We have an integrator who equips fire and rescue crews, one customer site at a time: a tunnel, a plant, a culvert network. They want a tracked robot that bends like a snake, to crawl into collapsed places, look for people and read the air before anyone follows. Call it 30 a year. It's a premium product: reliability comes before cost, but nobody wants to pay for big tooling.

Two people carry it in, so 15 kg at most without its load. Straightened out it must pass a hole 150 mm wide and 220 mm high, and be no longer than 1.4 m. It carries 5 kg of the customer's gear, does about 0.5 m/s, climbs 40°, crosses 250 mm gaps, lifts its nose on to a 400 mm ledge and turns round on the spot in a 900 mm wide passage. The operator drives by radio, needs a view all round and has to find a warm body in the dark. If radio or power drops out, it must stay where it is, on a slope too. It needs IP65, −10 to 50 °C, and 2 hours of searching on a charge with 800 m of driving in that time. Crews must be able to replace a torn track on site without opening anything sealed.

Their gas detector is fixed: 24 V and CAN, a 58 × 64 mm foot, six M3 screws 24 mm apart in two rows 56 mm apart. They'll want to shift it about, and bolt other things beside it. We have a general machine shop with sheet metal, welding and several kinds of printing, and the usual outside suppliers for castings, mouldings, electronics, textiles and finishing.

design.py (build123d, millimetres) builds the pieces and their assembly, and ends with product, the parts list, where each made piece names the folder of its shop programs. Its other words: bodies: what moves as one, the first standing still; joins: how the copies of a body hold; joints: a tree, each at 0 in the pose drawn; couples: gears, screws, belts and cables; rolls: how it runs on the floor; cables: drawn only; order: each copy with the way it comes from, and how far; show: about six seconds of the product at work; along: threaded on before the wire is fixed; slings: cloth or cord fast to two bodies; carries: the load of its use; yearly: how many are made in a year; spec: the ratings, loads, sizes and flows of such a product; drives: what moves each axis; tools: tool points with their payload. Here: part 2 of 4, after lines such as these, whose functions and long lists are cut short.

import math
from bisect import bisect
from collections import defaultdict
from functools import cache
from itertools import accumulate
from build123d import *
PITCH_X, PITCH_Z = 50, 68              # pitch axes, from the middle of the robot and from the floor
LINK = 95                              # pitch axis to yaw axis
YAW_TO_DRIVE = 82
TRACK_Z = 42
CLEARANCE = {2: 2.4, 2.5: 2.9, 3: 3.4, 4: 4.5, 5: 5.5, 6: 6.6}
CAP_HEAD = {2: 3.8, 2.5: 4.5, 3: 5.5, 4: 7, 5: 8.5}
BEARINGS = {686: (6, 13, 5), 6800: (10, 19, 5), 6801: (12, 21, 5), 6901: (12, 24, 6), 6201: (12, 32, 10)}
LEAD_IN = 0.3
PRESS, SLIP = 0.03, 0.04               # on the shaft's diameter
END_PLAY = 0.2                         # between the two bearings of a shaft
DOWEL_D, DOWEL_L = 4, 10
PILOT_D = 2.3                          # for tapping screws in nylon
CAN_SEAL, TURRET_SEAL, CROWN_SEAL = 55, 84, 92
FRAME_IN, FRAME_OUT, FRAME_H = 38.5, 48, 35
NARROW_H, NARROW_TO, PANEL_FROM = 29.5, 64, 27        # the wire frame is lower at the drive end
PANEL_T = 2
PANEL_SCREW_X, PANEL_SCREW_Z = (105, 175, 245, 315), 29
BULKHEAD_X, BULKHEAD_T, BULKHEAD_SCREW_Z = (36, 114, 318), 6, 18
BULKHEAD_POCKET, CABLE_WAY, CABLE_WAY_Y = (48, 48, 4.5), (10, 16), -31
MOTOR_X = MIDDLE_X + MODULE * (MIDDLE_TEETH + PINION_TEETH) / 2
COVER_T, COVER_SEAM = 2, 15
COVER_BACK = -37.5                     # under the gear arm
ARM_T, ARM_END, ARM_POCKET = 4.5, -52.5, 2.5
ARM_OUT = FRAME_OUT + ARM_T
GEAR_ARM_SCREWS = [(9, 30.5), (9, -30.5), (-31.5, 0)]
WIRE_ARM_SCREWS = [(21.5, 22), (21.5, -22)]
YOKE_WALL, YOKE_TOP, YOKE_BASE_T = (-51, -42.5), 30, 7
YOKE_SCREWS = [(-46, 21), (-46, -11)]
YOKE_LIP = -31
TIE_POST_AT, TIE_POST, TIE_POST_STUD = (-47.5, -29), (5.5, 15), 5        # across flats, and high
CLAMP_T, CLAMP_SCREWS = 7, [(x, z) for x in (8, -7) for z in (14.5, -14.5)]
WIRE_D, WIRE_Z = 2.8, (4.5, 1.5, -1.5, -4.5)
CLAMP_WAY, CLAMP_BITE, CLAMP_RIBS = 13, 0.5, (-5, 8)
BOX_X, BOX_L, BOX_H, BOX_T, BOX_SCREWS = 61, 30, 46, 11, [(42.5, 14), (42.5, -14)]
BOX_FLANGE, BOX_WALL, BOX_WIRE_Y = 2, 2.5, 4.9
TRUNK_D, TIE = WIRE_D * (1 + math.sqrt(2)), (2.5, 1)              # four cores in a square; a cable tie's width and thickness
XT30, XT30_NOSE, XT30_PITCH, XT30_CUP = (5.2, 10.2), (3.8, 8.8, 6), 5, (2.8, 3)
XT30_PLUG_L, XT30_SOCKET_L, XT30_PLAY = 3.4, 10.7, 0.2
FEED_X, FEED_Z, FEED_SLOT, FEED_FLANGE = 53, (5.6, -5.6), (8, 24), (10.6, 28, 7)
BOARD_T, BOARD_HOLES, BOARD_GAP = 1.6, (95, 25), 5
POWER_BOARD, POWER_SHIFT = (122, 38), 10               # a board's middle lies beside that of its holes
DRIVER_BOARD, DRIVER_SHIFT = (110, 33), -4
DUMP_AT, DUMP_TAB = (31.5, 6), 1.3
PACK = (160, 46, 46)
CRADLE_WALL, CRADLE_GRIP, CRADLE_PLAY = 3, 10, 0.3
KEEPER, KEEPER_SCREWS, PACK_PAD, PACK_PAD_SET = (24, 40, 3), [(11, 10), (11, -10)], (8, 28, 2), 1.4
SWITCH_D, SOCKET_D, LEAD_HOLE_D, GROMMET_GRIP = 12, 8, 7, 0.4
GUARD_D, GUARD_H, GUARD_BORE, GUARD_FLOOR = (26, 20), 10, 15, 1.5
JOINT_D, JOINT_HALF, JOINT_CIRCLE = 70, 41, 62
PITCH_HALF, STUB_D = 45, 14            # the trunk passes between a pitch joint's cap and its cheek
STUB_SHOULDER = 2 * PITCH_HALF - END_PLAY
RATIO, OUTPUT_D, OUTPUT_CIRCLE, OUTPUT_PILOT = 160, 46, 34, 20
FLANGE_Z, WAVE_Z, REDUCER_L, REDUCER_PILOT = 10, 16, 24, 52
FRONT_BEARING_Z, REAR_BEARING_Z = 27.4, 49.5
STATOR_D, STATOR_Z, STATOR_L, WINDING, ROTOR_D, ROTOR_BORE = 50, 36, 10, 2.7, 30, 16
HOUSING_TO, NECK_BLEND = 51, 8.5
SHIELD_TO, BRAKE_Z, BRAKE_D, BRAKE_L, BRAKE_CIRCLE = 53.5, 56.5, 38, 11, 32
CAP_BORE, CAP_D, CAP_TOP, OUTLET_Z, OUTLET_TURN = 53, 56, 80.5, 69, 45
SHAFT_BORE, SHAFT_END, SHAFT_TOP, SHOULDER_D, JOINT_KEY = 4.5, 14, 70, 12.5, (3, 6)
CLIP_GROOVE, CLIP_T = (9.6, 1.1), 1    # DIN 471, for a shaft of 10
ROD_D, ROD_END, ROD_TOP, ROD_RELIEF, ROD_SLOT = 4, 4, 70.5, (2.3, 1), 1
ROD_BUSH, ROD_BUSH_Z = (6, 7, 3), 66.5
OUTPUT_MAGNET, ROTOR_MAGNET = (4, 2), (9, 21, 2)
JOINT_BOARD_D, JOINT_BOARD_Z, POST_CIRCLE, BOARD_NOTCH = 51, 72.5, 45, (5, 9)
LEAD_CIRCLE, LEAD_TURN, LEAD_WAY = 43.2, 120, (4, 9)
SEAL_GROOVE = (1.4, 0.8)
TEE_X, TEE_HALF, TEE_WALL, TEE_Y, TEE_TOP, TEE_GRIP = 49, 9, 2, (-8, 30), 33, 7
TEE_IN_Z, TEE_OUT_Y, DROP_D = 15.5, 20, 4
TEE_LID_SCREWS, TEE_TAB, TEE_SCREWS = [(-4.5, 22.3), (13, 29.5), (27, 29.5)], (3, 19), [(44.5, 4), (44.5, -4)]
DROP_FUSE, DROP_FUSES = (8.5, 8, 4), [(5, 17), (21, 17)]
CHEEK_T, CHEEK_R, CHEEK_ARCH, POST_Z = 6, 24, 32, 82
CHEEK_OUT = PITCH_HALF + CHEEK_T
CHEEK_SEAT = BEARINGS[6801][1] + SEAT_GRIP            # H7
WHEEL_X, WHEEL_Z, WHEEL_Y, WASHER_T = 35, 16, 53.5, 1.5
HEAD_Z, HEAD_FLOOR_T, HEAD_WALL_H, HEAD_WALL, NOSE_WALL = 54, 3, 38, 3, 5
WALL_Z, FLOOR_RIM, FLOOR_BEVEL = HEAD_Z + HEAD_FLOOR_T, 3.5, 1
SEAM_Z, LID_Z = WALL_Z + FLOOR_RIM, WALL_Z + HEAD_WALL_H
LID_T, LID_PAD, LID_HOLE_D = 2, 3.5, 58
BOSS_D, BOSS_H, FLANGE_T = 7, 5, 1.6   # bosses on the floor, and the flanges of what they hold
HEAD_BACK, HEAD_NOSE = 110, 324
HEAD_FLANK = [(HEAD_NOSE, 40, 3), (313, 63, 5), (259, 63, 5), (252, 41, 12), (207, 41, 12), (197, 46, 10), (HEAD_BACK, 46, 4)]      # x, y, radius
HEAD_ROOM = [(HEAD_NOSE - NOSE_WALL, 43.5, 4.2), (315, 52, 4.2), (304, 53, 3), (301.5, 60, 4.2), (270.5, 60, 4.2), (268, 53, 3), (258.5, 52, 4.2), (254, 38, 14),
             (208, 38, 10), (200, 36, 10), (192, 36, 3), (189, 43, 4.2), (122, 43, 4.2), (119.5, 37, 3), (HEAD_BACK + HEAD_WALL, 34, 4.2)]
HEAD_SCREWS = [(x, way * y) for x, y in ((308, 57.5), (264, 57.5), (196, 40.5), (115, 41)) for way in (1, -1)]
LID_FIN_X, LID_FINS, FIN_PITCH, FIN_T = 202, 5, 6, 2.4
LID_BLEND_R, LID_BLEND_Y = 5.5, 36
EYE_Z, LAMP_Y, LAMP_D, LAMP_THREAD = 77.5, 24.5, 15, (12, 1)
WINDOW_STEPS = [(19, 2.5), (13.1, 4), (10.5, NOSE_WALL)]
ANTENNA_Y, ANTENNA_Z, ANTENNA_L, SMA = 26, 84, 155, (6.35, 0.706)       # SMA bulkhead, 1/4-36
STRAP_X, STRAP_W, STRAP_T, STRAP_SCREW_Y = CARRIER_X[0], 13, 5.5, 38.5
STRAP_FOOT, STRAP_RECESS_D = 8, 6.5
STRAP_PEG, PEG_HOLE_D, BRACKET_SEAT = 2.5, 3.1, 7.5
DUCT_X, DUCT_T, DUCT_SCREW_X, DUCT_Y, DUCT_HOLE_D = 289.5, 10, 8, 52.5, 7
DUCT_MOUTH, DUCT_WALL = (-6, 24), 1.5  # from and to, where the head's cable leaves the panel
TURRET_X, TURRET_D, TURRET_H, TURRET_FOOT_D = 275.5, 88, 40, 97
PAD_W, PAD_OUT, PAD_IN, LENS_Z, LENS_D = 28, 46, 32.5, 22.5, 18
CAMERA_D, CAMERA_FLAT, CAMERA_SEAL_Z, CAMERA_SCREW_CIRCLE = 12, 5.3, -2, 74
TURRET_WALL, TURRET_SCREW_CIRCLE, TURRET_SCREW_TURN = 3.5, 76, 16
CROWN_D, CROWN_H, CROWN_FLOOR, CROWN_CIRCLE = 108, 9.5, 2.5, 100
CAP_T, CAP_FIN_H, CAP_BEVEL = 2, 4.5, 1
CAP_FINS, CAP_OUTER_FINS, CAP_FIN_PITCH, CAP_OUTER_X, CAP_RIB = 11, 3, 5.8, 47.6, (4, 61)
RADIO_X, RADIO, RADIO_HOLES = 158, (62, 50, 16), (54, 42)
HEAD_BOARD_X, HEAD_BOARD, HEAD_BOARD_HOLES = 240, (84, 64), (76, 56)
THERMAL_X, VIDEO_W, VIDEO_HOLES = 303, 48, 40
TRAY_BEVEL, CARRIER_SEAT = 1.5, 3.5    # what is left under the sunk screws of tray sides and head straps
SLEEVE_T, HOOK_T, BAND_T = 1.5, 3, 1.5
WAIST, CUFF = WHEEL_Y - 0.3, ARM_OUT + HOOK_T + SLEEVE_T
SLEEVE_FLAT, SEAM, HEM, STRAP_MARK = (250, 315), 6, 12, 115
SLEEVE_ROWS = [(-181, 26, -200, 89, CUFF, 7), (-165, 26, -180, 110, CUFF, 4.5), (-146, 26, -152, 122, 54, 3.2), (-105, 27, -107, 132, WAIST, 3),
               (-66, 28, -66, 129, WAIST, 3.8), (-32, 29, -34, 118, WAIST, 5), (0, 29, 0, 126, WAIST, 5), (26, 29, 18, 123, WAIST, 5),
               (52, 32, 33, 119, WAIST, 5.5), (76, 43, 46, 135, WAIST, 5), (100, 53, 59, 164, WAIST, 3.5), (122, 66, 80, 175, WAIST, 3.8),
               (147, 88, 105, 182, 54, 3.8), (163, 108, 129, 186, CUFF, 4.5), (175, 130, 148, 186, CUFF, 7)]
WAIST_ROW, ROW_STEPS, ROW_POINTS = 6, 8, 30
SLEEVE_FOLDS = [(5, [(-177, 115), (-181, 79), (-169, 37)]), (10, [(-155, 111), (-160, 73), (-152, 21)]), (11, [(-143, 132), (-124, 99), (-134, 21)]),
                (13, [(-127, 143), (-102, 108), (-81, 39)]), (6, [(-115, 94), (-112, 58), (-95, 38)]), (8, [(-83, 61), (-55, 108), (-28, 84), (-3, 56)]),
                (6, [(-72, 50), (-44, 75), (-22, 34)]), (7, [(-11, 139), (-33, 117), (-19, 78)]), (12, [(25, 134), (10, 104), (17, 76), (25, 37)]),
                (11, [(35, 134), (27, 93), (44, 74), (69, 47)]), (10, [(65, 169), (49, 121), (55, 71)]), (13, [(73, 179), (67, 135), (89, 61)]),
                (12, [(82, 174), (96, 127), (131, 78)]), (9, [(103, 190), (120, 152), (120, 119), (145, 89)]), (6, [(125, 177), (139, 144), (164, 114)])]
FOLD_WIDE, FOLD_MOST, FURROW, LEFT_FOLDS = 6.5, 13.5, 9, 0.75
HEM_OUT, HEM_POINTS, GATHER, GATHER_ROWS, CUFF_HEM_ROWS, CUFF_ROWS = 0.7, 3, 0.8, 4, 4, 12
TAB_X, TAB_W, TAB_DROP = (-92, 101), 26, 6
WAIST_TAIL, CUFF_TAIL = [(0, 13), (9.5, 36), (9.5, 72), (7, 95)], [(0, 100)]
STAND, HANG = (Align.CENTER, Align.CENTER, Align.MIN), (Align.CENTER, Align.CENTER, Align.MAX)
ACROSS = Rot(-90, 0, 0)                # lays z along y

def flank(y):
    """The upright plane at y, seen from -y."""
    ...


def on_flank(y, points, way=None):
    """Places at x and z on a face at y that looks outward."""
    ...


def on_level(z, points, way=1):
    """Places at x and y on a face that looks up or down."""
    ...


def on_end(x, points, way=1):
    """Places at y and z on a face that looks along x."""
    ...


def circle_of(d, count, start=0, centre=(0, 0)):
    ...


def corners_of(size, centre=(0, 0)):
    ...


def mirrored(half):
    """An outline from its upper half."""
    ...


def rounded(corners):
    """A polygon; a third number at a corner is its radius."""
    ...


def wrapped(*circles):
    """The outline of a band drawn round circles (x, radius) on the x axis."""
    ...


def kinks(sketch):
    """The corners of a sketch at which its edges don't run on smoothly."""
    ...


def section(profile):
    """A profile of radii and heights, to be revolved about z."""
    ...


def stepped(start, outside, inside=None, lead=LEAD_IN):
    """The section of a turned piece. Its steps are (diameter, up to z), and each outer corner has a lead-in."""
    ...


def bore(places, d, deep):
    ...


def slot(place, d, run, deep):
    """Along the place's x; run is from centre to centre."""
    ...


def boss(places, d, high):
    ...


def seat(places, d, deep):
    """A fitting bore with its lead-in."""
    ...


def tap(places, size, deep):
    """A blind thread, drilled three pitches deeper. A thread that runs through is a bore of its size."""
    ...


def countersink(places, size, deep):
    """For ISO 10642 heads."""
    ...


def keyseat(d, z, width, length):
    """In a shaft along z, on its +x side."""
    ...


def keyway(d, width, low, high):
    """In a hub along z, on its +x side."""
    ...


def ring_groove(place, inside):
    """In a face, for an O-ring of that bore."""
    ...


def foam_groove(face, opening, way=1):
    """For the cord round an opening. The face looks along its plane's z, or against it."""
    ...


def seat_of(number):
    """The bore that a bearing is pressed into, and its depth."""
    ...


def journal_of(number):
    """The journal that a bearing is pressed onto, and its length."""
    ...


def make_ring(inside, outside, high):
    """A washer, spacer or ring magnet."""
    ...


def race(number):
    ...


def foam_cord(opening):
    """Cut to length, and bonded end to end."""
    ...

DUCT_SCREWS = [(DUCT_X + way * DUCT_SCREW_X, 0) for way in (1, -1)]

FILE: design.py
def make_gear_arm():
    """It is rebated over the gear cover."""
    with BuildPart() as arm:
        with BuildSketch(flank(FRAME_OUT)):
            add(rounded([(COVER_SEAM, FRAME_H), (ARM_END, FRAME_H, 6), (ARM_END, -17, 4), (-19, -FRAME_H, 45), (COVER_SEAM, -FRAME_H)]))
        extrude(amount=-ARM_T)
        with Locations((COVER_BACK - 0.5, FRAME_OUT, 0)):
            Box(MOTOR_X, COVER_T, 3 * FRAME_H, align=(Align.MIN, Align.MIN, Align.CENTER), mode=Mode.SUBTRACT)
        bore(on_flank(ARM_OUT, GEAR_ARM_SCREWS), CLEARANCE[4], ARM_T)
        countersink(on_flank(ARM_OUT, YOKE_SCREWS), 5, ARM_T)
    return arm.part


def make_wire_arm():
    """The wires lie in its pocket."""
    with BuildPart() as arm:
        with BuildSketch(flank(-FRAME_OUT)):
            add(rounded([(PANEL_FROM, NARROW_H, 4), (ARM_END, NARROW_H, 4), (ARM_END, -17, 4), (-16, -NARROW_H, 30), (PANEL_FROM, -NARROW_H, 4)]))
        extrude(amount=ARM_T)
        with BuildSketch(flank(-ARM_OUT)):
            add(rounded([(40, 16), (15.5, 16, 5), (15.5, 40), (-37, 40), (-37, 8, 4), (-60, 8), (-60, -4.6), (-37, -4.6, 3), (-33, -17, 4), (-14, -24, 20),
                         (15.5, -24, 3.2), (15.5, -16, 4), (40, -16)]))
        extrude(amount=-ARM_POCKET, mode=Mode.SUBTRACT)
        bore(on_flank(-ARM_OUT, WIRE_ARM_SCREWS), CLEARANCE[4], ARM_T)
        bore(on_flank(-ARM_OUT, CLAMP_SCREWS), CLEARANCE[2.5], ARM_T)
        countersink(on_flank(-ARM_OUT, YOKE_SCREWS), 5, ARM_T)
    return arm.part


YAW_FACE = PITCH_Z - JOINT_HALF - TRACK_Z
OUTPUT_SCREWS, OUTPUT_DOWELS = circle_of(OUTPUT_CIRCLE, 6), circle_of(OUTPUT_CIRCLE, 2, 30)


def make_yoke():
    """A wall between the arms, and a foot that the yaw joint's output stands on. The wall is hollowed round the belt, so that its lips turn stones and fingers away;
    the cleats clear it by 1.25 even when the belt's guide is lifted on to the pulley's teeth."""
    back, front = YOKE_WALL
    sole = YAW_FACE - YOKE_BASE_T
    with BuildPart() as yoke:
        with BuildSketch(Plane.XY.offset(sole)):
            add(rounded(mirrored([(YOKE_LIP, FRAME_OUT), (back, FRAME_OUT), (-YAW_TO_DRIVE - 25, 12, 14)])))
        extrude(amount=YOKE_BASE_T)
        with BuildSketch(Plane.XY.offset(YAW_FACE)):
            add(rounded(mirrored([(YOKE_LIP, FRAME_OUT), (back, FRAME_OUT)])))
            with Locations((-YAW_TO_DRIVE, 0)):
                Circle(JOINT_D / 2 + 1.5, mode=Mode.SUBTRACT)
        extrude(amount=YOKE_TOP - YAW_FACE)
        bore(on_flank(FRAME_OUT, [(0, 0)]), -2 * front, 2 * FRAME_OUT)
        boss(on_level(YAW_FACE, [(-YAW_TO_DRIVE, 0)]), OUTPUT_PILOT - SLIP, 1.5)
        bore(on_level(YAW_FACE, [(x - YAW_TO_DRIVE, y) for x, y in OUTPUT_SCREWS]), CLEARANCE[4], YOKE_BASE_T)
        bore(on_level(YAW_FACE, [(x - YAW_TO_DRIVE, y) for x, y in OUTPUT_DOWELS]), DOWEL_D, YOKE_BASE_T)
        for way in (1, -1):
            tap(on_flank(way * FRAME_OUT, YOKE_SCREWS), 5, 13)
        tap(on_level(YOKE_TOP, [TIE_POST_AT]), 3, TIE_POST_STUD + 1)
    return yoke.part


def make_wire_clamp():
    """Two ribs bite into the wires' insulation, and take a pull off the terminals."""
    with BuildPart() as clamp:
        with BuildSketch():
            add(rounded(mirrored([(17, 9.5, 2), (11, 19, 2), (-10, 19, 2), (-14, 9.5, 2)])))
        extrude(amount=CLAMP_T)
        Box(40, CLAMP_WAY, WIRE_D + CLAMP_BITE, align=STAND, mode=Mode.SUBTRACT)
        with Locations(*[(x, 0, WIRE_D + CLAMP_BITE) for x in CLAMP_RIBS]):
            Cylinder(2 * CLAMP_BITE, CLAMP_WAY, rotation=(90, 0, 0))
        bore(on_level(CLAMP_T, CLAMP_SCREWS), CLEARANCE[2.5], CLAMP_T)
    return clamp.part


XT30_POLES = [(0, way * XT30_PITCH / 2) for way in (1, -1)]
CUP_Z = [z + pole for z in FEED_Z for _, pole in XT30_POLES]


def feed_opening():
    return mirrored([(FEED_X - BOX_X + way * FEED_SLOT[0] / 2, FEED_SLOT[1] / 2, 2) for way in (1, -1)])


def make_feed_cord():
    return foam_cord(feed_opening())


def make_side_box():
    """The trunk's plug. The wires come in between its two screws, and are potted in it with both XT30 plugs; its screws keep it mated, and press its cord on the panel."""
    feed = FEED_X - BOX_X
    with BuildPart() as box:
        with BuildSketch():
            RectangleRounded(BOX_L, BOX_H, 3)
        extrude(amount=BOX_T)
        chamfer(box.edges().group_by(Axis.Z)[-1], 2)
        with BuildSketch():
            with Locations((-2.5, 0)):
                RectangleRounded(BOX_L + 9, BOX_H + 2, 3)
        extrude(amount=BOX_FLANGE)
        with BuildSketch():
            with Locations((BOX_L / 4 - 1, 0)):
                RectangleRounded(BOX_L / 2 - BOX_WALL, BOX_H - 2 * BOX_WALL, 1.5)
            with Locations(*[(feed, z) for z in FEED_Z]):
                Rectangle(*[size + XT30_PLAY for size in XT30])
        extrude(amount=BOX_T - BOX_WALL, mode=Mode.SUBTRACT)
        bore(on_end(-BOX_L / 2, [(z, BOX_WIRE_Y) for z in CUP_Z], -1), WIRE_D + 0.2, BOX_L / 2 + feed)
        foam_groove(Plane.XY, feed_opening(), -1)
        bore(on_level(BOX_FLANGE, [(x - BOX_X, y) for x, y in BOX_SCREWS]), CLEARANCE[2.5], BOX_FLANGE)
    return box.part


def make_feed_through():
    """It is bonded into the panel from inside, and both XT30 sockets are potted in it."""
    with BuildPart() as block:
        with BuildSketch():
            RectangleRounded(*FEED_FLANGE[:2], 2)
        extrude(amount=FEED_FLANGE[2])
        with BuildSketch():
            RectangleRounded(*FEED_SLOT, 2)
        extrude(amount=-PANEL_T)
        with Locations(*[(0, z) for z in FEED_Z]):
            Box(*[size + XT30_PLAY for size in XT30], 3 * FEED_FLANGE[2], mode=Mode.SUBTRACT)
    return block.part


def xt30_nose(play):
    """Its bevelled end keys it."""
    wide, long = (size / 2 + play for size in XT30_NOSE[:2])
    return rounded([(wide, -long), (wide, long - 1.2), (wide - 1.2, long), (1.2 - wide, long), (-wide, long - 1.2), (-wide, -long)])


def make_trunk_plug():
    with BuildPart() as plug:
        with BuildSketch():
            Rectangle(*XT30)
        extrude(amount=XT30_PLUG_L)
        boss(on_level(XT30_PLUG_L, XT30_POLES), *XT30_CUP)
        extrude(xt30_nose(0), amount=-XT30_NOSE[2])
    return plug.part


def make_trunk_socket():
    with BuildPart() as socket:
        with BuildSketch():
            Rectangle(*XT30)
        extrude(amount=-XT30_SOCKET_L)
        boss(on_level(-XT30_SOCKET_L, XT30_POLES, -1), *XT30_CUP)
        extrude(xt30_nose(0.05), amount=-XT30_NOSE[2] - XT30_PLAY, mode=Mode.SUBTRACT)
    return socket.part


def make_tie(d):
    """A cable tie round a post of that diameter and the trunk, which lies toward +x."""
    (wide, thick), apart = TIE, (d + TRUNK_D) / 2
    with BuildPart() as tie:
        with BuildSketch():
            add(wrapped((0, d / 2 + thick), (apart, TRUNK_D / 2 + thick)))
            add(wrapped((0, d / 2), (apart, TRUNK_D / 2)), mode=Mode.SUBTRACT)
        extrude(amount=wide / 2, both=True)
    return tie.part


# ================================================================ track unit: battery and boards
CRADLE_BACK = (BULKHEAD_X[2] - BULKHEAD_X[1] - BULKHEAD_T - PACK[0]) / 2


def make_battery():
    with BuildPart() as pack:
        Box(*PACK)
        fillet(pack.edges().filter_by(Axis.X), 8)
    return pack.part


KEEPER_Y, KEEPER_X = PACK[1] / 2 + PACK_PAD_SET, CRADLE_BACK + CRADLE_GRIP - KEEPER[0] / 2


def make_battery_cradle():
    """A cup for one end of the pack, open toward the gear side; its spigot sits in the bulkhead's pocket."""
    wide, high, deep = BULKHEAD_POCKET
    near, half = -PACK[1] / 2, PACK[2] / 2 + CRADLE_PLAY
    with BuildPart() as cradle:
        with BuildSketch(Plane.YZ):
            add(rounded([(near - CRADLE_WALL, -half - CRADLE_WALL, 10), (KEEPER_Y, -half - CRADLE_WALL), (KEEPER_Y, half + CRADLE_WALL), (near - CRADLE_WALL, half + CRADLE_WALL, 10)]))
        extrude(amount=CRADLE_BACK + CRADLE_GRIP)
        with BuildSketch(Plane.YZ):
            RectangleRounded(wide - 2 * CRADLE_PLAY, high - 2 * CRADLE_PLAY, 9)
        extrude(amount=0.5 - deep)
        with BuildSketch(Plane.YZ.offset(CRADLE_BACK - CRADLE_PLAY)):
            add(rounded([(near, -half, 7), (KEEPER_Y, -half), (KEEPER_Y, half), (near, half, 7)]))
        extrude(amount=CRADLE_GRIP + 1, mode=Mode.SUBTRACT)
        with BuildSketch(Plane.YZ):
            with Locations((-2.5, 0)):
                RectangleRounded(wide - 14, high - 9, 5)
        extrude(amount=CRADLE_BACK, both=True, mode=Mode.SUBTRACT)
        bore(on_flank(KEEPER_Y, KEEPER_SCREWS), PILOT_D, 8)
    return cradle.part


def make_battery_keeper():
    """It shuts a cradle, and presses its pad on the pack."""
    with BuildPart() as keeper:
        with BuildSketch():
            RectangleRounded(*KEEPER[:2], 3)
        extrude(amount=KEEPER[2])
        bore(on_level(KEEPER[2], [(x - KEEPER_X, z) for x, z in KEEPER_SCREWS]), CLEARANCE[3], KEEPER[2])
    return keeper.part


def make_battery_pad():
    with BuildPart() as pad:
        Box(*PACK_PAD, align=HANG)
    return pad.part


def square_board(size, holes, shift=0):
    with BuildPart() as board:
        with BuildSketch():
            with Locations((shift, 0)):
                Rectangle(*size)
        extrude(amount=BOARD_T)
        bore(on_level(BOARD_T, corners_of(holes)), 3.2, BOARD_T)
    return board.part


def make_track_driver():
    return square_board(DRIVER_BOARD, BOARD_HOLES, DRIVER_SHIFT)


def make_power_board():
    return square_board(POWER_BOARD, BOARD_HOLES, POWER_SHIFT)


def make_braking_resistor():
    """TO-220, about the hole in its tab."""
    with BuildPart() as resistor:
        with Locations((-2.8, 0, 0)):
            Box(15.2, 10.2, DUMP_TAB, align=(Align.MIN, Align.CENTER, Align.MIN))
        with Locations((3.4, 0, 0)):
            Box(9, 10.2, 4.5, align=(Align.MIN, Align.CENTER, Align.MIN))
        bore(on_level(DUMP_TAB, [(0, 0)]), 3.6, DUMP_TAB)
    return resistor.part


def make_main_switch():
    with BuildPart() as switch:
        revolve(stepped(-19, [(10, -11), (SWITCH_D, 0), (14, 1.5), (9, 2.5)]), Axis.Z)
    return switch.part


def make_switch_guard():
    """The switch's bezel clamps its floor. The button lies 6 under its rim, where a fingertip reaches it and rubble doesn't."""
    foot, rim = (d / 2 for d in GUARD_D)
    hole, room = SWITCH_D / 2 + 0.2, GUARD_BORE / 2
    with BuildPart() as guard:
        revolve(section([(hole, 0), (foot, 0), (foot, GUARD_FLOOR), (rim, GUARD_H, 1), (room, GUARD_H, 1), (room, GUARD_FLOOR), (hole, GUARD_FLOOR)]), Axis.Z)
    return guard.part


def make_charging_socket():
    with BuildPart() as socket:
        revolve(stepped(-13, [(6.5, -8), (SOCKET_D, 0), (10, 2)], [(0, -7), (5.6, 2)]), Axis.Z)
    return socket.part


def make_socket_cap():
    with BuildPart() as cap:
        revolve(stepped(-4, [(5.9, 0), (11, 1.5)]), Axis.Z)
    return cap.part


def make_panel_nut(d):
    with BuildPart() as nut:
        with BuildSketch():
            RegularPolygon(d / 2 + 1.2, 6, major_radius=False)
            Circle(d / 2, mode=Mode.SUBTRACT)
        extrude(amount=2)
    return nut.part


# ================================================================ servo joint
REDUCER_SCREWS, CAP_SCREWS = circle_of(JOINT_CIRCLE, 6, 30), circle_of(JOINT_CIRCLE, 4, 45)
BRAKE_SCREWS, BOARD_POSTS = circle_of(BRAKE_CIRCLE, 2, 90), circle_of(POST_CIRCLE, 3, 60)
LEAD_PLACE = Rot(0, 0, LEAD_TURN) * Pos(LEAD_CIRCLE / 2, 0, BRAKE_Z) * Rot(0, 0, 90)
PITCH_OUTPUT = Pos(0, PITCH_HALF, 0) * Rot(90, 0, 0)         # the two joints of a cross link, from its pitch axis
PITCH_JOINT = PITCH_OUTPUT * Rot(0, 0, OUTLET_TURN)
YAW_JOINT = Pos(LINK, 0, -JOINT_HALF) * Rot(0, 0, 180)
NECK_LOW, NECK_HIGH = REDUCER_L - JOINT_HALF, HOUSING_TO - JOINT_HALF
NECK_LEFT, NECK_RIGHT = PITCH_HALF - REDUCER_L, PITCH_HALF - HOUSING_TO
CENTRE = [(0, 0)]
WAVE_KEY_Z, BRAKE_KEY_Z = REDUCER_L - JOINT_KEY[1] / 2, BRAKE_Z + 3.5


def can_outline(low, high):
    """A motor can, with half of the neck blended on toward +x."""
    with BuildSketch() as outline:
        Circle(JOINT_D / 2)
        add(rounded([(0, low), (LINK / 2, low), (LINK / 2, high), (0, high)]))
        fillet([corner for corner in kinks(outline) if corner.X < LINK / 2 - 1], NECK_BLEND)
    return outline.sketch


def make_cross_link():
    """The motor cans of a pitch and a yaw joint, crossed, in one piece."""
    bearing, width = seat_of(6800)
    length = HOUSING_TO - REDUCER_L
    with BuildPart() as link:
        with BuildSketch(flank(NECK_LEFT)):
            add(can_outline(NECK_LOW, NECK_HIGH))
        extrude(amount=length)
        with BuildSketch(Plane((LINK, 0, NECK_LOW), x_dir=(-1, 0, 0), z_dir=(0, 0, 1))):
            add(can_outline(-NECK_LEFT, -NECK_RIGHT))
        extrude(amount=length)
        for joint in (PITCH_JOINT, YAW_JOINT):
            front = lambda points: [joint * place for place in on_level(REDUCER_L, points, -1)]
            back = lambda z, points: [joint * place for place in on_level(z, points)]
            seat(back(HOUSING_TO, CENTRE), STATOR_D, HOUSING_TO - STATOR_Z)
            bore(back(HOUSING_TO, CENTRE), STATOR_D - 2, HOUSING_TO - FRONT_BEARING_Z - width)
            seat(back(FRONT_BEARING_Z + width, CENTRE), bearing, width)
            bore(back(HOUSING_TO, CENTRE), round(bearing) - 3, length)
            seat(front(CENTRE), REDUCER_PILOT, 2.2)
            tap(front(REDUCER_SCREWS), 3, 7.5)
            tap(back(HOUSING_TO, CAP_SCREWS), 3, 8)
        tap(on_flank(NECK_LEFT, TEE_SCREWS), 3, 8)
    return link.part


def make_reducer_case():
    """Circular spline and the outer ring of the crossed roller bearing."""
    with BuildPart() as case:
        revolve(stepped(1, [(JOINT_D, REDUCER_L), (REDUCER_PILOT - SLIP, REDUCER_L + 2)], [(OUTPUT_D + 0.1, FLANGE_Z + 0.1), (42.8, REDUCER_L + 2)]), Axis.Z)
        bore(on_level(1, REDUCER_SCREWS, -1), CLEARANCE[3], REDUCER_L)
        bore(on_level(1, REDUCER_SCREWS, -1), 6, 4)
        ring_groove(Pos(0, 0, REDUCER_L), CAN_SEAL)
    return case.part


def make_reducer_output():
    """Output flange and flexspline."""
    with BuildPart() as output:
        revolve(stepped(0, [(OUTPUT_D, FLANGE_Z), (42.6, REDUCER_L)], [(OUTPUT_PILOT, 2), (0, ROD_END - 1), (3, FLANGE_Z), (40.6, REDUCER_L)], lead=0), Axis.Z)
        bore(on_level(0, OUTPUT_SCREWS, -1), 4, 9)
        bore(on_level(0, OUTPUT_DOWELS, -1), DOWEL_D + SLIP / 2, DOWEL_L / 2 + 1)
    return output.part


def make_wave_generator():
    with BuildPart() as wave:
        revolve(stepped(WAVE_Z, [(40.4, REDUCER_L)], [(BEARINGS[6800][0], REDUCER_L)], lead=0), Axis.Z)
        keyway(BEARINGS[6800][0], JOINT_KEY[0], WAVE_Z, REDUCER_L)
    return wave.part


def make_stator():
    top = STATOR_Z + STATOR_L
    with BuildPart() as stator:
        revolve(stepped(STATOR_Z - WINDING, [(STATOR_D - 3, STATOR_Z), (STATOR_D - SLIP, top), (STATOR_D - 3, top + WINDING)], [(ROTOR_D + 0.8, top + WINDING)], lead=0), Axis.Z)
    return stator.part


def make_rotor():
    return make_ring(ROTOR_BORE, ROTOR_D, STATOR_L + 1)

def make_rotor_shaft():
    """Hollow, for the rod that brings the output's angle to the board. A circlip holds the wave generator and its spacer against the front bearing."""
    journal, width = journal_of(6800)
    groove, wide = CLIP_GROOVE
    with BuildPart() as shaft:
        revolve(stepped(SHAFT_END, [(journal, WAVE_Z - wide), (groove, WAVE_Z), (journal, FRONT_BEARING_Z + width), (SHOULDER_D, STATOR_Z - 2), (18, STATOR_Z - 0.5),
                                    (ROTOR_BORE - SLIP, STATOR_Z + STATOR_L + 0.5), (SHOULDER_D, REAR_BEARING_Z), (journal, SHAFT_TOP - ROTOR_MAGNET[2]), (ROTOR_MAGNET[0] - SLIP, SHAFT_TOP)],
                        [(SHAFT_BORE, ROD_BUSH_Z), (ROD_BUSH[1] - PRESS, SHAFT_TOP)]), Axis.Z)
        for z in (WAVE_KEY_Z, BRAKE_KEY_Z):
            keyseat(BEARINGS[6800][0], z, *JOINT_KEY)
    return shaft.part


def make_wave_spacer():
    with BuildPart() as spacer:
        revolve(stepped(REDUCER_L, [(SHOULDER_D, FRONT_BEARING_Z)], [(BEARINGS[6800][0] + 0.1, FRONT_BEARING_Z)], lead=0.2), Axis.Z)
    return spacer.part


def rod_section():
    (relief, wide), head, pocket, floor = ROD_RELIEF, (ROD_BUSH[0] - SLIP) / 2, (OUTPUT_MAGNET[0] + 0.05) / 2, ROD_TOP - OUTPUT_MAGNET[1]
    neck = ROD_BUSH_Z + LEAD_IN
    return section([(0, ROD_END), (1.5 - LEAD_IN, ROD_END), (1.5, ROD_END + LEAD_IN), (1.5, FLANGE_Z - wide), (relief / 2, FLANGE_Z - wide), (relief / 2, FLANGE_Z), (ROD_D / 2, FLANGE_Z),
                    (ROD_D / 2, neck), (head - LEAD_IN, neck), (head, neck + LEAD_IN), (head, ROD_TOP), (pocket, ROD_TOP), (pocket, floor), (0, floor)])


def make_encoder_rod():
    """It is screwed home on its shoulder by the slot in its head. The head runs in the rotor shaft's bush, and centres the magnet in its pocket."""
    with BuildPart() as rod:
        revolve(rod_section(), Axis.Z)
        with Locations((0, 0, ROD_TOP)):
            Box(ROD_BUSH[1], ROD_SLOT, ROD_SLOT, align=HANG, mode=Mode.SUBTRACT)
    return rod.part


SEAL_Z = (SHIELD_TO + BRAKE_Z) / 2


def shield_section():
    bearing, width = seat_of(6800)
    spigot, (wide, deep) = CAP_BORE - 2 * SLIP, SEAL_GROOVE
    return stepped(REAR_BEARING_Z, [(STATOR_D - SLIP, HOUSING_TO), (JOINT_D, SHIELD_TO), (spigot, SEAL_Z - wide / 2), (CAP_BORE - 2 * deep, SEAL_Z + wide / 2), (spigot, BRAKE_Z)],
                   [(bearing, REAR_BEARING_Z + width + END_PLAY), (round(bearing) - 3, BRAKE_Z)], lead=0)


def make_end_shield():
    """It carries the rotor's rear bearing, the brake and the board, and an O-ring each for the can and the cap."""
    with BuildPart() as shield:
        revolve(shield_section(), Axis.Z)
        seat(on_level(REAR_BEARING_Z, CENTRE, -1), *seat_of(6800))
        ring_groove(on_level(HOUSING_TO, CENTRE, -1)[0], CAN_SEAL)
        bore(on_level(BRAKE_Z, CAP_SCREWS), CLEARANCE[3], 8)
        bore(on_level(BRAKE_Z, BRAKE_SCREWS + BOARD_POSTS), 2.5, 8)
        slot(LEAD_PLACE, *LEAD_WAY, 8)
    return shield.part


def make_brake():
    top = BRAKE_Z + BRAKE_L
    with BuildPart() as brake:
        revolve(stepped(BRAKE_Z, [(BRAKE_D, top)], [(25, BRAKE_Z + 6.8), (11, top)], lead=0), Axis.Z)
        bore(on_level(top, BRAKE_SCREWS), CLEARANCE[2.5], BRAKE_L)
        bore(on_level(top, BRAKE_SCREWS), 4.8, 4)
    return brake.part


def make_brake_disc():
    with BuildPart() as disc:
        revolve(stepped(BRAKE_Z + 0.3, [(24.6, BRAKE_Z + 6.7)], [(BEARINGS[6800][0] + SLIP, BRAKE_Z + 6.7)], lead=0), Axis.Z)
        keyway(BEARINGS[6800][0], JOINT_KEY[0], BRAKE_Z, BRAKE_Z + 7)
    return disc.part


def make_round(d, length):
    """A window, hanging from z = 0."""
    with BuildPart() as piece:
        Cylinder(d / 2, length, align=HANG)
    return piece.part


def make_post(size, across, high, stud):
    """A hexagon spacer, male and female."""
    with BuildPart() as post:
        with BuildSketch():
            RegularPolygon(across / 2, 6, major_radius=False)
        extrude(amount=high)
        Cylinder(size / 2, stud, align=HANG)
        bore(on_level(high, CENTRE), size, 6)
    return post.part


def joint_board_outline():
    deep, wide = BOARD_NOTCH
    with BuildSketch() as outline:
        Circle(JOINT_BOARD_D / 2)
        with Locations((JOINT_BOARD_D / 2, 0)):
            RectangleRounded(2 * deep, wide, 2, mode=Mode.SUBTRACT)
    return outline.sketch


def make_joint_driver():
    """The bus lead is plugged in first. It lies in the notch while the cap slides down over it, and its slack is drawn out through the grommet."""
    with BuildPart() as board:
        extrude(joint_board_outline(), amount=BOARD_T)
        bore(on_level(BOARD_T, BOARD_POSTS), 2.7, BOARD_T)
    return board.part


def joint_cap(stub):
    with BuildPart() as cap:
        revolve(stepped(SHIELD_TO, [(JOINT_D, BRAKE_Z), (CAP_D, CAP_TOP), *stub], [(CAP_BORE, CAP_TOP - 2), (0, (stub or [(0, CAP_TOP)])[-1][1])]), Axis.Z)
        bore(on_level(BRAKE_Z, CAP_SCREWS), CLEARANCE[3], 4)
        bore(on_end(CAP_D / 2, [(0, OUTLET_Z)]), LEAD_HOLE_D, 4)
    return cap.part


def make_yaw_cap():
    return joint_cap([])


def make_pitch_cap():
    """Its stub carries the far cheek's bearing, which is pressed home by its inner ring while the bare cap stands on an anvil in its bore."""
    journal, width = journal_of(6801)
    return joint_cap([(STUB_D, STUB_SHOULDER), (journal, 2 * PITCH_HALF + width)])


DROP_Z = OUTLET_Z - JOINT_HALF


def tee_half(way):
    """The tee is split along the trunk. The trunk comes in at its end and leaves at its top, and the pitch joint's lead leaves over it; each way is 0.5 tighter than what it grips."""
    near, far = TEE_Y
    floor, roof = NECK_HIGH + TEE_WALL, TEE_TOP - TEE_GRIP
    with BuildPart() as half:
        with BuildSketch(Plane.YZ.offset(TEE_X)):
            add(rounded([(near, NECK_HIGH), (far, NECK_HIGH), (far, TEE_TOP, 2), (near, TEE_TOP, 2)]))
        extrude(amount=way * TEE_HALF)
        with BuildSketch(Plane.YZ.offset(TEE_X)):
            add(rounded([(near + TEE_GRIP - 1, floor, 1), (far - TEE_WALL, floor, 1), (far - TEE_WALL, roof, 1), (9, roof, 1), (9, TEE_TOP - TEE_WALL, 1), (near + TEE_GRIP - 1, TEE_TOP - TEE_WALL, 1)]))
        extrude(amount=way * (TEE_HALF - TEE_WALL), mode=Mode.SUBTRACT)
        for place, d in ((on_flank(near, [(TEE_X, TEE_IN_Z)]), TRUNK_D), (on_level(TEE_TOP, [(TEE_X, TEE_OUT_Y)]), TRUNK_D), (on_flank(near, [(TEE_X, DROP_Z)]), DROP_D)):
            bore(place, round(d - CLAMP_BITE, 1), TEE_GRIP + 1)
            seat(place, round(d + 0.2, 1), 1)
    return half.part


def make_bus_tee():
    """In its room, which is filled with silicone gel, the trunk is spliced, and each joint's lead is tapped off through a fuse. Its tab is screwed to the cross link's neck."""
    thick, high = TEE_TAB
    with BuildPart() as tee:
        add(tee_half(-1))
        with Locations((TEE_X, NECK_LEFT, NECK_HIGH)):
            Box(TEE_HALF, thick, high, align=(Align.MAX, Align.MIN, Align.MAX))
        bore(on_flank(NECK_LEFT + thick, TEE_SCREWS), CLEARANCE[3], thick)
        bore(on_end(TEE_X, TEE_LID_SCREWS), PILOT_D, TEE_HALF - 1)
    return tee.part


def make_tee_lid():
    """It clamps the trunk on both sides of the splice. The yaw joint's lead leaves through it."""
    with BuildPart() as lid:
        add(tee_half(1))
        bore(on_end(TEE_X + TEE_HALF, TEE_LID_SCREWS), CLEARANCE[3] - 0.2, TEE_HALF)
        bore(on_end(TEE_X + TEE_HALF, [(1, DROP_Z)]), DROP_D, TEE_WALL + 1)
    return lid.part


def make_drop_fuse():
    with BuildPart() as fuse:
        Box(*DROP_FUSE, align=STAND)
    return fuse.part


STUB_TRUNK_R = (STUB_D + TRUNK_D) / 2 + TIE[1]


def make_stub_tie():
    """A cable tie round a pitch joint's stub, and one linked to it round the trunk, which passes on +x. They are drawn as one"""
    wide, thick = TIE
    with BuildPart() as ties:
        for place, d in ((Location(), STUB_D), (Pos(STUB_TRUNK_R, 0, 0) * ACROSS, TRUNK_D)):
            with BuildSketch(Plane(place)):
                Circle(d / 2 + thick)
                Circle(d / 2 + 0.05, mode=Mode.SUBTRACT)
            extrude(amount=wide / 2, both=True)
    return ties.part


# ================================================================ centre link and wheels
def make_centre_cheek():
    """One pitch joint's output is bolted to it, and the bearing on the other's stub slides into its greased seat."""
    bearing, width = CHEEK_SEAT, BEARINGS[6801][2]
    end, top, foot = PITCH_X + CHEEK_R, PITCH_Z + CHEEK_R, 10
    half = [(end, top, CHEEK_R), (end, PITCH_Z - 10, CHEEK_R - 1), (WHEEL_X + foot, 29, 12), (WHEEL_X + foot, WHEEL_Z - foot, foot - 0.1), (WHEEL_X - foot, WHEEL_Z - foot, foot - 0.1), (WHEEL_X - foot, CHEEK_ARCH, 7)]
    with BuildPart() as cheek:
        with BuildSketch(flank(CHEEK_OUT)):
            add(rounded([*half, *[(-x, z, r) for x, z, r in half[::-1]]]))
            with Locations((0, 64)):
                SlotOverall(46, 16, mode=Mode.SUBTRACT)
        extrude(amount=CHEEK_T)
        boss(on_flank(PITCH_HALF, [(PITCH_X, PITCH_Z)], -1), OUTPUT_PILOT - SLIP, 1.5)
        countersink(on_flank(CHEEK_OUT, [(PITCH_X + x, PITCH_Z + z) for x, z in OUTPUT_SCREWS]), 4, CHEEK_T)
        bore(on_flank(CHEEK_OUT, [(PITCH_X + x, PITCH_Z + z) for x, z in OUTPUT_DOWELS]), DOWEL_D, CHEEK_T)
        seat(on_flank(PITCH_HALF, [(-PITCH_X, PITCH_Z)], -1), bearing, width)
        bore(on_flank(CHEEK_OUT, [(-PITCH_X, PITCH_Z)]), round(bearing) - 3, CHEEK_T)
        seat(on_flank(PITCH_HALF, [(way * WHEEL_X, WHEEL_Z) for way in (1, -1)], -1), BEARINGS[6201][0], CHEEK_T)
        countersink(on_flank(CHEEK_OUT, [(0, POST_Z)]), 5, CHEEK_T)
    return cheek.part


def make_centre_post():
    with BuildPart() as post:
        revolve(stepped(-PITCH_HALF, [(STUB_D, PITCH_HALF)]), Axis.Z)
        for way in (1, -1):
            tap(on_level(way * PITCH_HALF, CENTRE, way), 5, 12)
    return post.part


WHEEL_OUT = WHEEL_Y + BEARINGS[6201][2]


def make_wheel_axle():
    """It spaces the cheeks; its screws clamp wheel, spacer and cheek against its shoulders."""
    journal, end = BEARINGS[6201][0] - SLIP / 2, WHEEL_OUT - 3.5
    with BuildPart() as axle:
        revolve(stepped(-end, [(journal, -PITCH_HALF), (15, PITCH_HALF), (journal, end)]), Axis.Z)
        for way in (1, -1):
            tap(on_level(way * end, CENTRE, way), 6, 13)
    return axle.part


def make_wheel_spacer():
    with BuildPart() as spacer:
        revolve(stepped(0, [(17, WHEEL_Y - CHEEK_OUT)], [(BEARINGS[6201][0] + 0.1, WHEEL_Y - CHEEK_OUT)]), Axis.Z)
    return spacer.part


def make_wheel_washer():
    with BuildPart() as washer:
        revolve(stepped(-3, [(BEARINGS[6201][0] - 0.1, 0), (18, WASHER_T)]), Axis.Z)
        countersink(on_level(WASHER_T, CENTRE), 6, WASHER_T + 3)
    return washer.part


def make_wheel():
    """The outer ring of a sealed bearing, which runs on the floor."""
    _, outside, width = BEARINGS[6201]
    with BuildPart() as wheel:
        revolve(stepped(0, [(outside, width)], [(outside - 4, 1), (race(6201) + 0.4, width - 1), (outside - 4, width)], lead=0.5), Axis.Z)
    return wheel.part


def make_wheel_seal():
    return make_ring(race(6201) + 0.4, BEARINGS[6201][1] - 4, 0.8)


# ================================================================ sleeve
def eased(line):
    """A line with its corners cut off."""
    return [line[0], *[a + (b - a) * t for a, b in zip(line, line[1:]) for t in (0.25, 0.75)], line[-1]]


def ridge_runs(high, ridge):
    """Height, x, z and length of the short runs of a ridge, which dies away at both ends."""
    line = eased(eased(eased([Vector(spot) for spot in ridge])))
    run = [0, *accumulate((b - a).length for a, b in zip(line, line[1:]))]
    return [(high * math.sin(math.pi * (s + t) / 2 / run[-1]), (a + b).X / 2, (a + b).Y / 2, t - s) for a, b, s, t in zip(line, line[1:], run, run[1:])]


RIDGE_RUNS = [run for fold in SLEEVE_FOLDS for run in ridge_runs(*fold)]


def fold_height(x, z):
    """How far the cloth stands out at that place of the flank. The waist seam lies in a furrow."""
    swell = sum(high * long * math.exp(-((x - u) ** 2 + (z - v) ** 2) / FOLD_WIDE ** 2) for high, u, v, long in RIDGE_RUNS)
    return FOLD_MOST * math.tanh(0.65 * swell / (FOLD_WIDE * FOLD_MOST)) * (1 - math.exp(-(x / FURROW) ** 2))


def sleeve_rows():
    """From the rear cuff to the front one, with smooth steps between the listed rows. Each cuff's hem stands out a little."""
    rows, steps = [SLEEVE_ROWS[0], *SLEEVE_ROWS, SLEEVE_ROWS[-1]], []
    for a, b, c, d in zip(rows, rows[1:], rows[2:], rows[3:]):
        for t in (k / ROW_STEPS for k in range(ROW_STEPS)):
            steps.append([q + t * (r - p + t * (2 * p - 5 * q + 4 * r - s + t * (3 * (q - r) + s - p))) / 2 for p, q, r, s in zip(a, b, c, d)])
    steps.append(list(rows[-1]))
    for row in steps[:CUFF_HEM_ROWS] + steps[-CUFF_HEM_ROWS:]:
        row[3:5] = row[3] + HEM_OUT, row[4] + HEM_OUT
    return steps


def hem_height(number, x):
    """The lower hem stands out in small gathers, except where a wheel or a strap lies on it."""
    held = [(0, WHEEL_X + 25), *[(at, TAB_W / 2) for at in TAB_X]]
    free = min(1, *[max(0, abs(x - at) - half) / 6 for at, half in held], max(0, 160 - abs(x)) / 6)
    return free * (HEM_OUT + GATHER * math.sin(2 * math.pi * number / GATHER_ROWS))


def sleeve_line(number, hx, hz, cx, cz, half, full):
    """Points of a row, from the left hem over the crown to the right one. On the left each cuff's strap presses the folds flat."""
    high, from_cuff = math.hypot(cx - hx, cz - hz), min(number, (len(SLEEVE_ROWS) - 1) * ROW_STEPS - number)
    free = min(1, max(0, from_cuff - CUFF_ROWS) / ROW_STEPS)
    turns = [math.pi / 4 * (1 - math.cos(math.pi * k / 200)) for k in range(200)]
    fine = [(half * math.cos(t) ** (2 / full), math.sin(t) ** (2 / full)) for t in turns] + [(0, 1)]
    run = [0, *accumulate(math.hypot(b[0] - a[0], high * (b[1] - a[1])) for a, b in zip(fine, fine[1:]))]
    left, right = [], []
    for k in range(ROW_POINTS + 1):
        step = run[-1] * k / ROW_POINTS
        i = min(bisect(run, step) - 1, len(fine) - 2)
        y, up = (a + (b - a) * (step - run[i]) / (run[i + 1] - run[i]) for a, b in zip(fine[i], fine[i + 1]))
        x, z = hx + (cx - hx) * up, hz + (cz - hz) * up
        fold, y = fold_height(x, z) * abs(y / half) ** 1.5, y + hem_height(number, hx) * (k < HEM_POINTS)
        left.append(Vector(x, y + LEFT_FOLDS * free * fold, z))
        right.append(Vector(x, -y - fold, z))
    drop = Vector(hx - cx, 0, hz - cz) / high * sum(TAB_DROP * math.exp(-(2 * (hx - x) / TAB_W) ** 8) for x in TAB_X)
    return [left[0] + drop, *left[1:], *right[-2:0:-1], right[0] + drop]


@cache
def sleeve_skin(front):
    """The outside and the inside of a half of the sleeve, as rows of points."""
    waist, rows = WAIST_ROW * ROW_STEPS, list(enumerate(sleeve_rows()))
    outside = [sleeve_line(number, *row) for number, row in (rows[waist:] if front else rows[:waist + 1])]
    inside = []
    for i, line in enumerate(outside):
        inside.append([])
        for k, here in enumerate(line):
            up = line[min(k + 1, 2 * ROW_POINTS)] - line[max(k - 1, 0)]
            along = outside[i + 1][k] - outside[i - 1][k] if 0 < i < len(outside) - 1 else Vector(0, 1, 0).cross(line[ROW_POINTS] - line[0])
            inside[-1].append(here + along.cross(up).normalized() * SLEEVE_T)
    return outside, inside


def curve(points):
    return Edge.make_spline(points, parameters=list(range(len(points))))


def sleeve_pattern():
    """What is cut for a half: a seam allowance at the waist, on -x, and a hem on the other three edges, whose corners are mitred. A notch in each side hem marks the loose strap."""
    (long, girth), mitre = SLEEVE_FLAT, 2 * HEM
    end, edge = long + HEM, girth / 2 + HEM
    with BuildPart() as cloth:
        with BuildSketch():
            add(rounded(mirrored([(end, edge - mitre), (end - mitre, edge), (STRAP_MARK + 3, edge), (STRAP_MARK, edge - 3), (STRAP_MARK - 3, edge), (-SEAM, edge)])))
        extrude(amount=SLEEVE_T)
    return cloth.part


def sleeve_half(front):
    """The waist seam parts it into halves, which ride on the two cross links"""
    with BuildPart() as half:
        add(Solid.make_loft([Wire([curve(outer), Edge.make_line(outer[-1], inner[-1]), curve(inner[::-1]), Edge.make_line(inner[0], outer[0])])
                             for outer, inner in zip(*sleeve_skin(front))]))
    return half.part


def make_front_sleeve():
    return sleeve_half(True)


def make_rear_sleeve():
    return sleeve_half(False)


def band(half, width, low, tail):
    """A hook-and-loop strap, which is sewn to the right hem, passes under the spine and closes on the left one, where its tail stands up."""
    y = half + BAND_T / 2
    with BuildPart() as strap:
        with BuildSketch(Plane.YZ):
            with BuildLine() as path:
                FilletPolyline((-y, low), (-y, 0), (y, 0), *[(y + out, z) for out, z in tail], radius=2)
            make_face(offset(path.line, BAND_T / 2, mode=Mode.PRIVATE).edges())
        extrude(amount=width / 2, both=True)
    return strap.part


def make_waist_band():
    return band(WAIST, 38, 13, WAIST_TAIL)


def make_cuff_band():
    return band(CUFF + HEM_OUT, 14, 18, CUFF_TAIL)


def make_hook_pad():
    with BuildPart() as pad:
        Box(14, CHEEK_T, HOOK_T, align=STAND)
    return pad.part


# ================================================================ head
STRAP_TOP_SCREWS, DUCT_TOP_SCREWS = [(STRAP_X, STRAP_SCREW_Y)], [(x, DUCT_Y) for x, _ in DUCT_SCREWS]
PEG_AT, BRACKET_AT, DUCT_AT = (STRAP_X, -STRAP_SCREW_Y), (DUCT_X, -DUCT_Y), (DUCT_X, DUCT_Y)
RADIO_SCREWS, HEAD_BOARD_SCREWS = corners_of(RADIO_HOLES, (RADIO_X, 0)), corners_of(HEAD_BOARD_HOLES, (HEAD_BOARD_X, 0))
THERMAL_SCREWS = [(THERMAL_X, 14.5), (THERMAL_X, -14.5)]
BOSSES, BOSS_Z = RADIO_SCREWS + HEAD_BOARD_SCREWS + THERMAL_SCREWS, WALL_Z + BOSS_H
TURRET_SCREWS = circle_of(TURRET_SCREW_CIRCLE, 4, TURRET_SCREW_TURN)
LAMPS, ANTENNAS = [(way * LAMP_Y, EYE_Z) for way in (1, -1)], [(way * ANTENNA_Y, ANTENNA_Z) for way in (1, -1)]
CROWN_SCREWS, VIDEO_SCREWS = circle_of(CROWN_CIRCLE, 4, 45), corners_of((VIDEO_HOLES, VIDEO_HOLES))
CAMERA_SCREWS = circle_of(CAMERA_SCREW_CIRCLE, 4)
LENSES = [Rot(0, 0, 90 * k) * on_end(PAD_OUT, [(0, LENS_Z)])[0] for k in range(4)]
TURRET_PILOT = 2 * PAD_IN - 0.1


def head_outline():
    return rounded(mirrored(HEAD_FLANK))


def head_walls():
    return head_outline() - rounded(mirrored(HEAD_ROOM))


def make_head_housing():
    """Its room runs between the bosses of the lid's screws, and a foam cord round it at either end."""
    with BuildPart() as housing:
        extrude(Pos(0, 0, SEAM_Z) * head_walls(), amount=LID_Z - SEAM_Z)
        for z, way in ((LID_Z, 1), (SEAM_Z, -1)):
            foam_groove(Plane.XY.offset(z), mirrored(HEAD_ROOM), way)
            tap(on_level(z, HEAD_SCREWS, way), 3, 8.5)
        bore(on_end(HEAD_NOSE, LAMPS), LAMP_THREAD[0], NOSE_WALL)
        bore(on_end(HEAD_NOSE, LAMPS), LAMP_D + 0.2, 1)
        for d, deep in WINDOW_STEPS:
            bore(on_end(HEAD_NOSE, [(0, EYE_Z)]), d, deep)
        bore(on_end(HEAD_BACK, ANTENNAS, -1), SMA[0], HEAD_WALL)
    return housing.part


def make_head_cord():
    return foam_cord(mirrored(HEAD_ROOM))


def make_head_floor():
    """The holes in its bosses are blind, so that they let no water in. Two open downward, for the brackets of the wire side."""
    with BuildPart() as floor:
        with BuildSketch(Plane.XY.offset(HEAD_Z)):
            add(head_outline())
        extrude(amount=HEAD_FLOOR_T)
        chamfer(floor.edges().group_by(Axis.Z)[0], FLOOR_BEVEL)
        with BuildSketch(Plane.XY.offset(WALL_Z)):
            add(head_walls())
            with Locations(PEG_AT):
                Rectangle(BOSS_D, BOSS_D - 1, align=(Align.CENTER, Align.MAX))
        extrude(amount=FLOOR_RIM)
        boss(on_level(WALL_Z, BOSSES + [PEG_AT, BRACKET_AT]), BOSS_D, BOSS_H)
        tap(on_level(BOSS_Z, BOSSES), 3, 5.2)
        tap(on_level(HEAD_Z, [BRACKET_AT], -1), 3, 5.4)
        bore(on_level(HEAD_Z, [PEG_AT], -1), PEG_HOLE_D, STRAP_PEG + 1)
        countersink(on_level(HEAD_Z, HEAD_SCREWS, -1), 3, SEAM_Z - HEAD_Z)
        bore(on_level(WALL_Z, STRAP_TOP_SCREWS + DUCT_TOP_SCREWS), CLEARANCE[3], HEAD_FLOOR_T)
        bore(on_level(WALL_Z, [DUCT_AT]), DUCT_HOLE_D, HEAD_FLOOR_T)
    return floor.part


def make_head_lid():
    """A raised panel over the radio, ribs over the head board, and the turret's pilot. The last rib is blended into the turret's foot."""
    top, last = LID_Z + LID_T, LID_FIN_X + (LID_FINS - 1) * FIN_PITCH
    with BuildPart() as lid:
        with BuildSketch(Plane.XY.offset(LID_Z)):
            add(head_outline())
        extrude(amount=LID_T)
        with BuildSketch(Plane.XY.offset(top)):
            add(rounded(mirrored([(LID_FIN_X - 4.8, 35.5), (191, 35.5, 4), (191, 50), (120, 50), (120, 36, 4), (HEAD_BACK - 5, 36)])))
            with Locations((LID_FIN_X, 0)):
                Rectangle(FIN_T, 68)
            with Locations(*[(LID_FIN_X + k * FIN_PITCH, 0) for k in range(1, LID_FINS)]):
                Rectangle(FIN_T, 100)
            with Locations((last, 0)):
                Rectangle(3 * LID_BLEND_R, 2 * LID_BLEND_Y, align=(Align.MIN, Align.CENTER))
            with Locations(*[(last + FIN_T / 2 + LID_BLEND_R, way * LID_BLEND_Y) for way in (1, -1)]):
                Circle(LID_BLEND_R, mode=Mode.SUBTRACT)
            with Locations((TURRET_X, 0)):
                Circle(TURRET_FOOT_D / 2 + 0.5, mode=Mode.SUBTRACT)
            add(head_outline(), mode=Mode.INTERSECT)
        extrude(amount=LID_PAD)
        with BuildSketch(Plane.XY.offset(LID_Z)):
            with Locations((155, 0)):
                RectangleRounded(66, 78, 7)
        extrude(amount=LID_PAD, mode=Mode.SUBTRACT)
        boss(on_level(top, [(TURRET_X, 0)]), TURRET_PILOT, 1.5)
        bore(on_level(top + 2, [(TURRET_X, 0)]), LID_HOLE_D, 5)
        bore(on_level(top, HEAD_SCREWS + [(TURRET_X + x, y) for x, y in TURRET_SCREWS]), CLEARANCE[3], LID_T)
    return lid.part


def make_turret():
    with BuildPart() as turret:
        Cylinder(TURRET_FOOT_D / 2, 2.5, align=STAND)
        with BuildSketch() as wall:
            Circle(TURRET_D / 2)
            Rectangle(2 * PAD_OUT, PAD_W)
            Rectangle(PAD_W, 2 * PAD_OUT)
            fillet([corner for corner in kinks(wall) if Vector(corner).length < PAD_OUT], 5.2)
        extrude(amount=TURRET_H)
        with BuildSketch() as room:
            Circle(TURRET_D / 2 - TURRET_WALL)
            Rectangle(2 * PAD_IN, 2 * PAD_IN, mode=Mode.INTERSECT)
            fillet(room.vertices(), 10)
        extrude(amount=TURRET_H, mode=Mode.SUBTRACT)
        bore(LENSES, LENS_D, 3)
        seat([lens * Pos(0, 0, -3) for lens in LENSES], CAMERA_D, PAD_OUT - PAD_IN - 3)
        bore(on_level(TURRET_H, CAMERA_SCREWS), 3, TURRET_H - LENS_Z)
        for z, way in ((TURRET_H, 1), (0, -1)):
            ring_groove(on_level(z, CENTRE, way)[0], TURRET_SEAL)
            tap(on_level(z, TURRET_SCREWS, way), 3, 7.5)
    return turret.part


def make_turret_crown():
    """It holds the video module, against the finned cap."""
    with BuildPart() as crown:
        revolve(stepped(-1.5, [(TURRET_PILOT, 0), (CROWN_D, CROWN_H)], [(48, CROWN_FLOOR), (CROWN_SEAL - 2.6, CROWN_H)]), Axis.Z)
        ring_groove(Pos(0, 0, CROWN_H), CROWN_SEAL)
        bore(on_level(CROWN_FLOOR, TURRET_SCREWS), CLEARANCE[3], CROWN_FLOOR)
        bore(on_level(CROWN_FLOOR, VIDEO_SCREWS), 2.5, CROWN_FLOOR + 1.5)
        tap(on_level(CROWN_H, CROWN_SCREWS), 3, 6.3)
    return crown.part


def make_turret_cap():
    """A wider fin runs from screw to screw on either side."""
    top = CAP_T + CAP_FIN_H
    with BuildPart() as cap:
        Cylinder(CROWN_D / 2, CAP_T, align=STAND)
        with BuildSketch(Plane.XY.offset(CAP_T)):
            for x, count in ((-CAP_OUTER_X, CAP_OUTER_FINS), (0, CAP_FINS), (CAP_OUTER_X, CAP_OUTER_FINS)):
                with Locations((x, 0)), GridLocations(CAP_FIN_PITCH, 0, count, 1):
                    Rectangle(FIN_T, CROWN_D)
            with Locations(*[(x, 0) for x, _ in CROWN_SCREWS[:2]]):
                Rectangle(*CAP_RIB)
            Circle(CROWN_D / 2, mode=Mode.INTERSECT)
        extrude(amount=CAP_FIN_H)
        revolve(section([(CROWN_D / 2 - CAP_BEVEL, top), (CROWN_D / 2 + 1, top), (CROWN_D / 2 + 1, top - CAP_BEVEL - 1)]), Axis.Z, mode=Mode.SUBTRACT)
        bore(on_level(CAP_T, CROWN_SCREWS), CLEARANCE[3], CAP_T)
    return cap.part


def make_head_strap():
    """For the wire side; it is turned about for the other."""
    out = FRAME_OUT + STRAP_T
    with BuildPart() as strap:
        with BuildSketch(Plane.YZ):
            add(rounded([(-FRAME_OUT, -FRAME_H), (-out, -FRAME_H, 2), (-out, HEAD_Z - STRAP_FOOT, 3), (-46, HEAD_Z), (4 - STRAP_SCREW_Y, HEAD_Z), (4 - STRAP_SCREW_Y, HEAD_Z - STRAP_FOOT), (-FRAME_OUT, HEAD_Z - STRAP_FOOT, 3.2)]))
        extrude(amount=STRAP_W / 2, both=True)
        screws = on_flank(-out, [(0, PANEL_SCREW_Z), (0, -PANEL_SCREW_Z)])
        bore(screws, CLEARANCE[3], STRAP_T)
        bore(screws, STRAP_RECESS_D, STRAP_T - CARRIER_SEAT)
        bore(on_level(HEAD_Z, [(0, -STRAP_SCREW_Y)]), 3, STRAP_FOOT)
    return strap.part

def front_bracket():
    """The outside of both front brackets, as on the wire side."""
    face, half, foot, bevel = -FRAME_OUT - DUCT_T, 15.5, -15, 6
    flank_line = [(half, foot, 2), (half, 23, 3), (10, 26, 3), (10, 46)]
    with BuildPart() as bracket:
        with BuildSketch(flank(-FRAME_OUT)):
            add(rounded([*flank_line, *[(-x, *rest) for x, *rest in flank_line[::-1]]]))
        extrude(amount=DUCT_T)
        with BuildSketch(Plane.XY.offset(foot)):
            for way in (1, -1):
                add(rounded([(way * (half - bevel), face), (way * (half + 1), face), (way * (half + 1), face + bevel + 1)]))
        extrude(amount=HEAD_Z - foot, mode=Mode.SUBTRACT)
        with BuildSketch(Plane.YZ):
            add(rounded([(face, foot), (face + 3, foot), (face, foot + 3)]))
        extrude(amount=half, both=True, mode=Mode.SUBTRACT)
        with BuildSketch(Plane.XY.offset(HEAD_Z)):
            with Locations((0, -DUCT_Y)):
                RectangleRounded(32, 15, 3)
        extrude(amount=-10)
    return bracket.part


def make_head_bracket():
    """It sits on the heads of two screws in the wire panel, and one screw from below holds it to the head: it comes off without a sealed room being opened."""
    with BuildPart() as bracket:
        add(front_bracket())
        bore(on_level(HEAD_Z, [(0, -DUCT_Y)]), CLEARANCE[3], BRACKET_SEAT)
        bore(on_level(HEAD_Z - BRACKET_SEAT, [(0, -DUCT_Y)]), CAP_HEAD[3] + 0.5, 2 * HEAD_Z)
        bore(on_flank(-FRAME_OUT, [(way * DUCT_SCREW_X, 0) for way in (1, -1)], 1), CAP_HEAD[3] + 0.2, 3.5)
    return bracket.part


def make_head_duct():
    """The gear side's front bracket, in which the head's cable climbs. Its channel opens only against the panel"""
    face, low, high = -FRAME_OUT - DUCT_T, DUCT_MOUTH[0] - 1, DUCT_MOUTH[1] + 1
    with BuildPart() as duct:
        add(front_bracket())
        with BuildSketch(Plane.YZ):
            add(rounded([(-FRAME_OUT, low), (-FRAME_OUT, high), (-FRAME_OUT - DUCT_WALL, high + DUCT_WALL), (-FRAME_OUT - DUCT_WALL, 45), (face + 2, 45), (face + 2, low)]))
        extrude(amount=4.5, both=True, mode=Mode.SUBTRACT)
        bore(on_level(HEAD_Z, [(0, -DUCT_Y)]), DUCT_HOLE_D, 9.5)
        bore(on_level(HEAD_Z, [(way * DUCT_SCREW_X, -DUCT_Y) for way in (1, -1)]), PILOT_D, 7)
        bore(on_flank(-FRAME_OUT, [(way * DUCT_SCREW_X, 0) for way in (1, -1)], 1), PILOT_D, 8.3)
    return duct.part


def make_head_board():
    return square_board(HEAD_BOARD, HEAD_BOARD_HOLES)
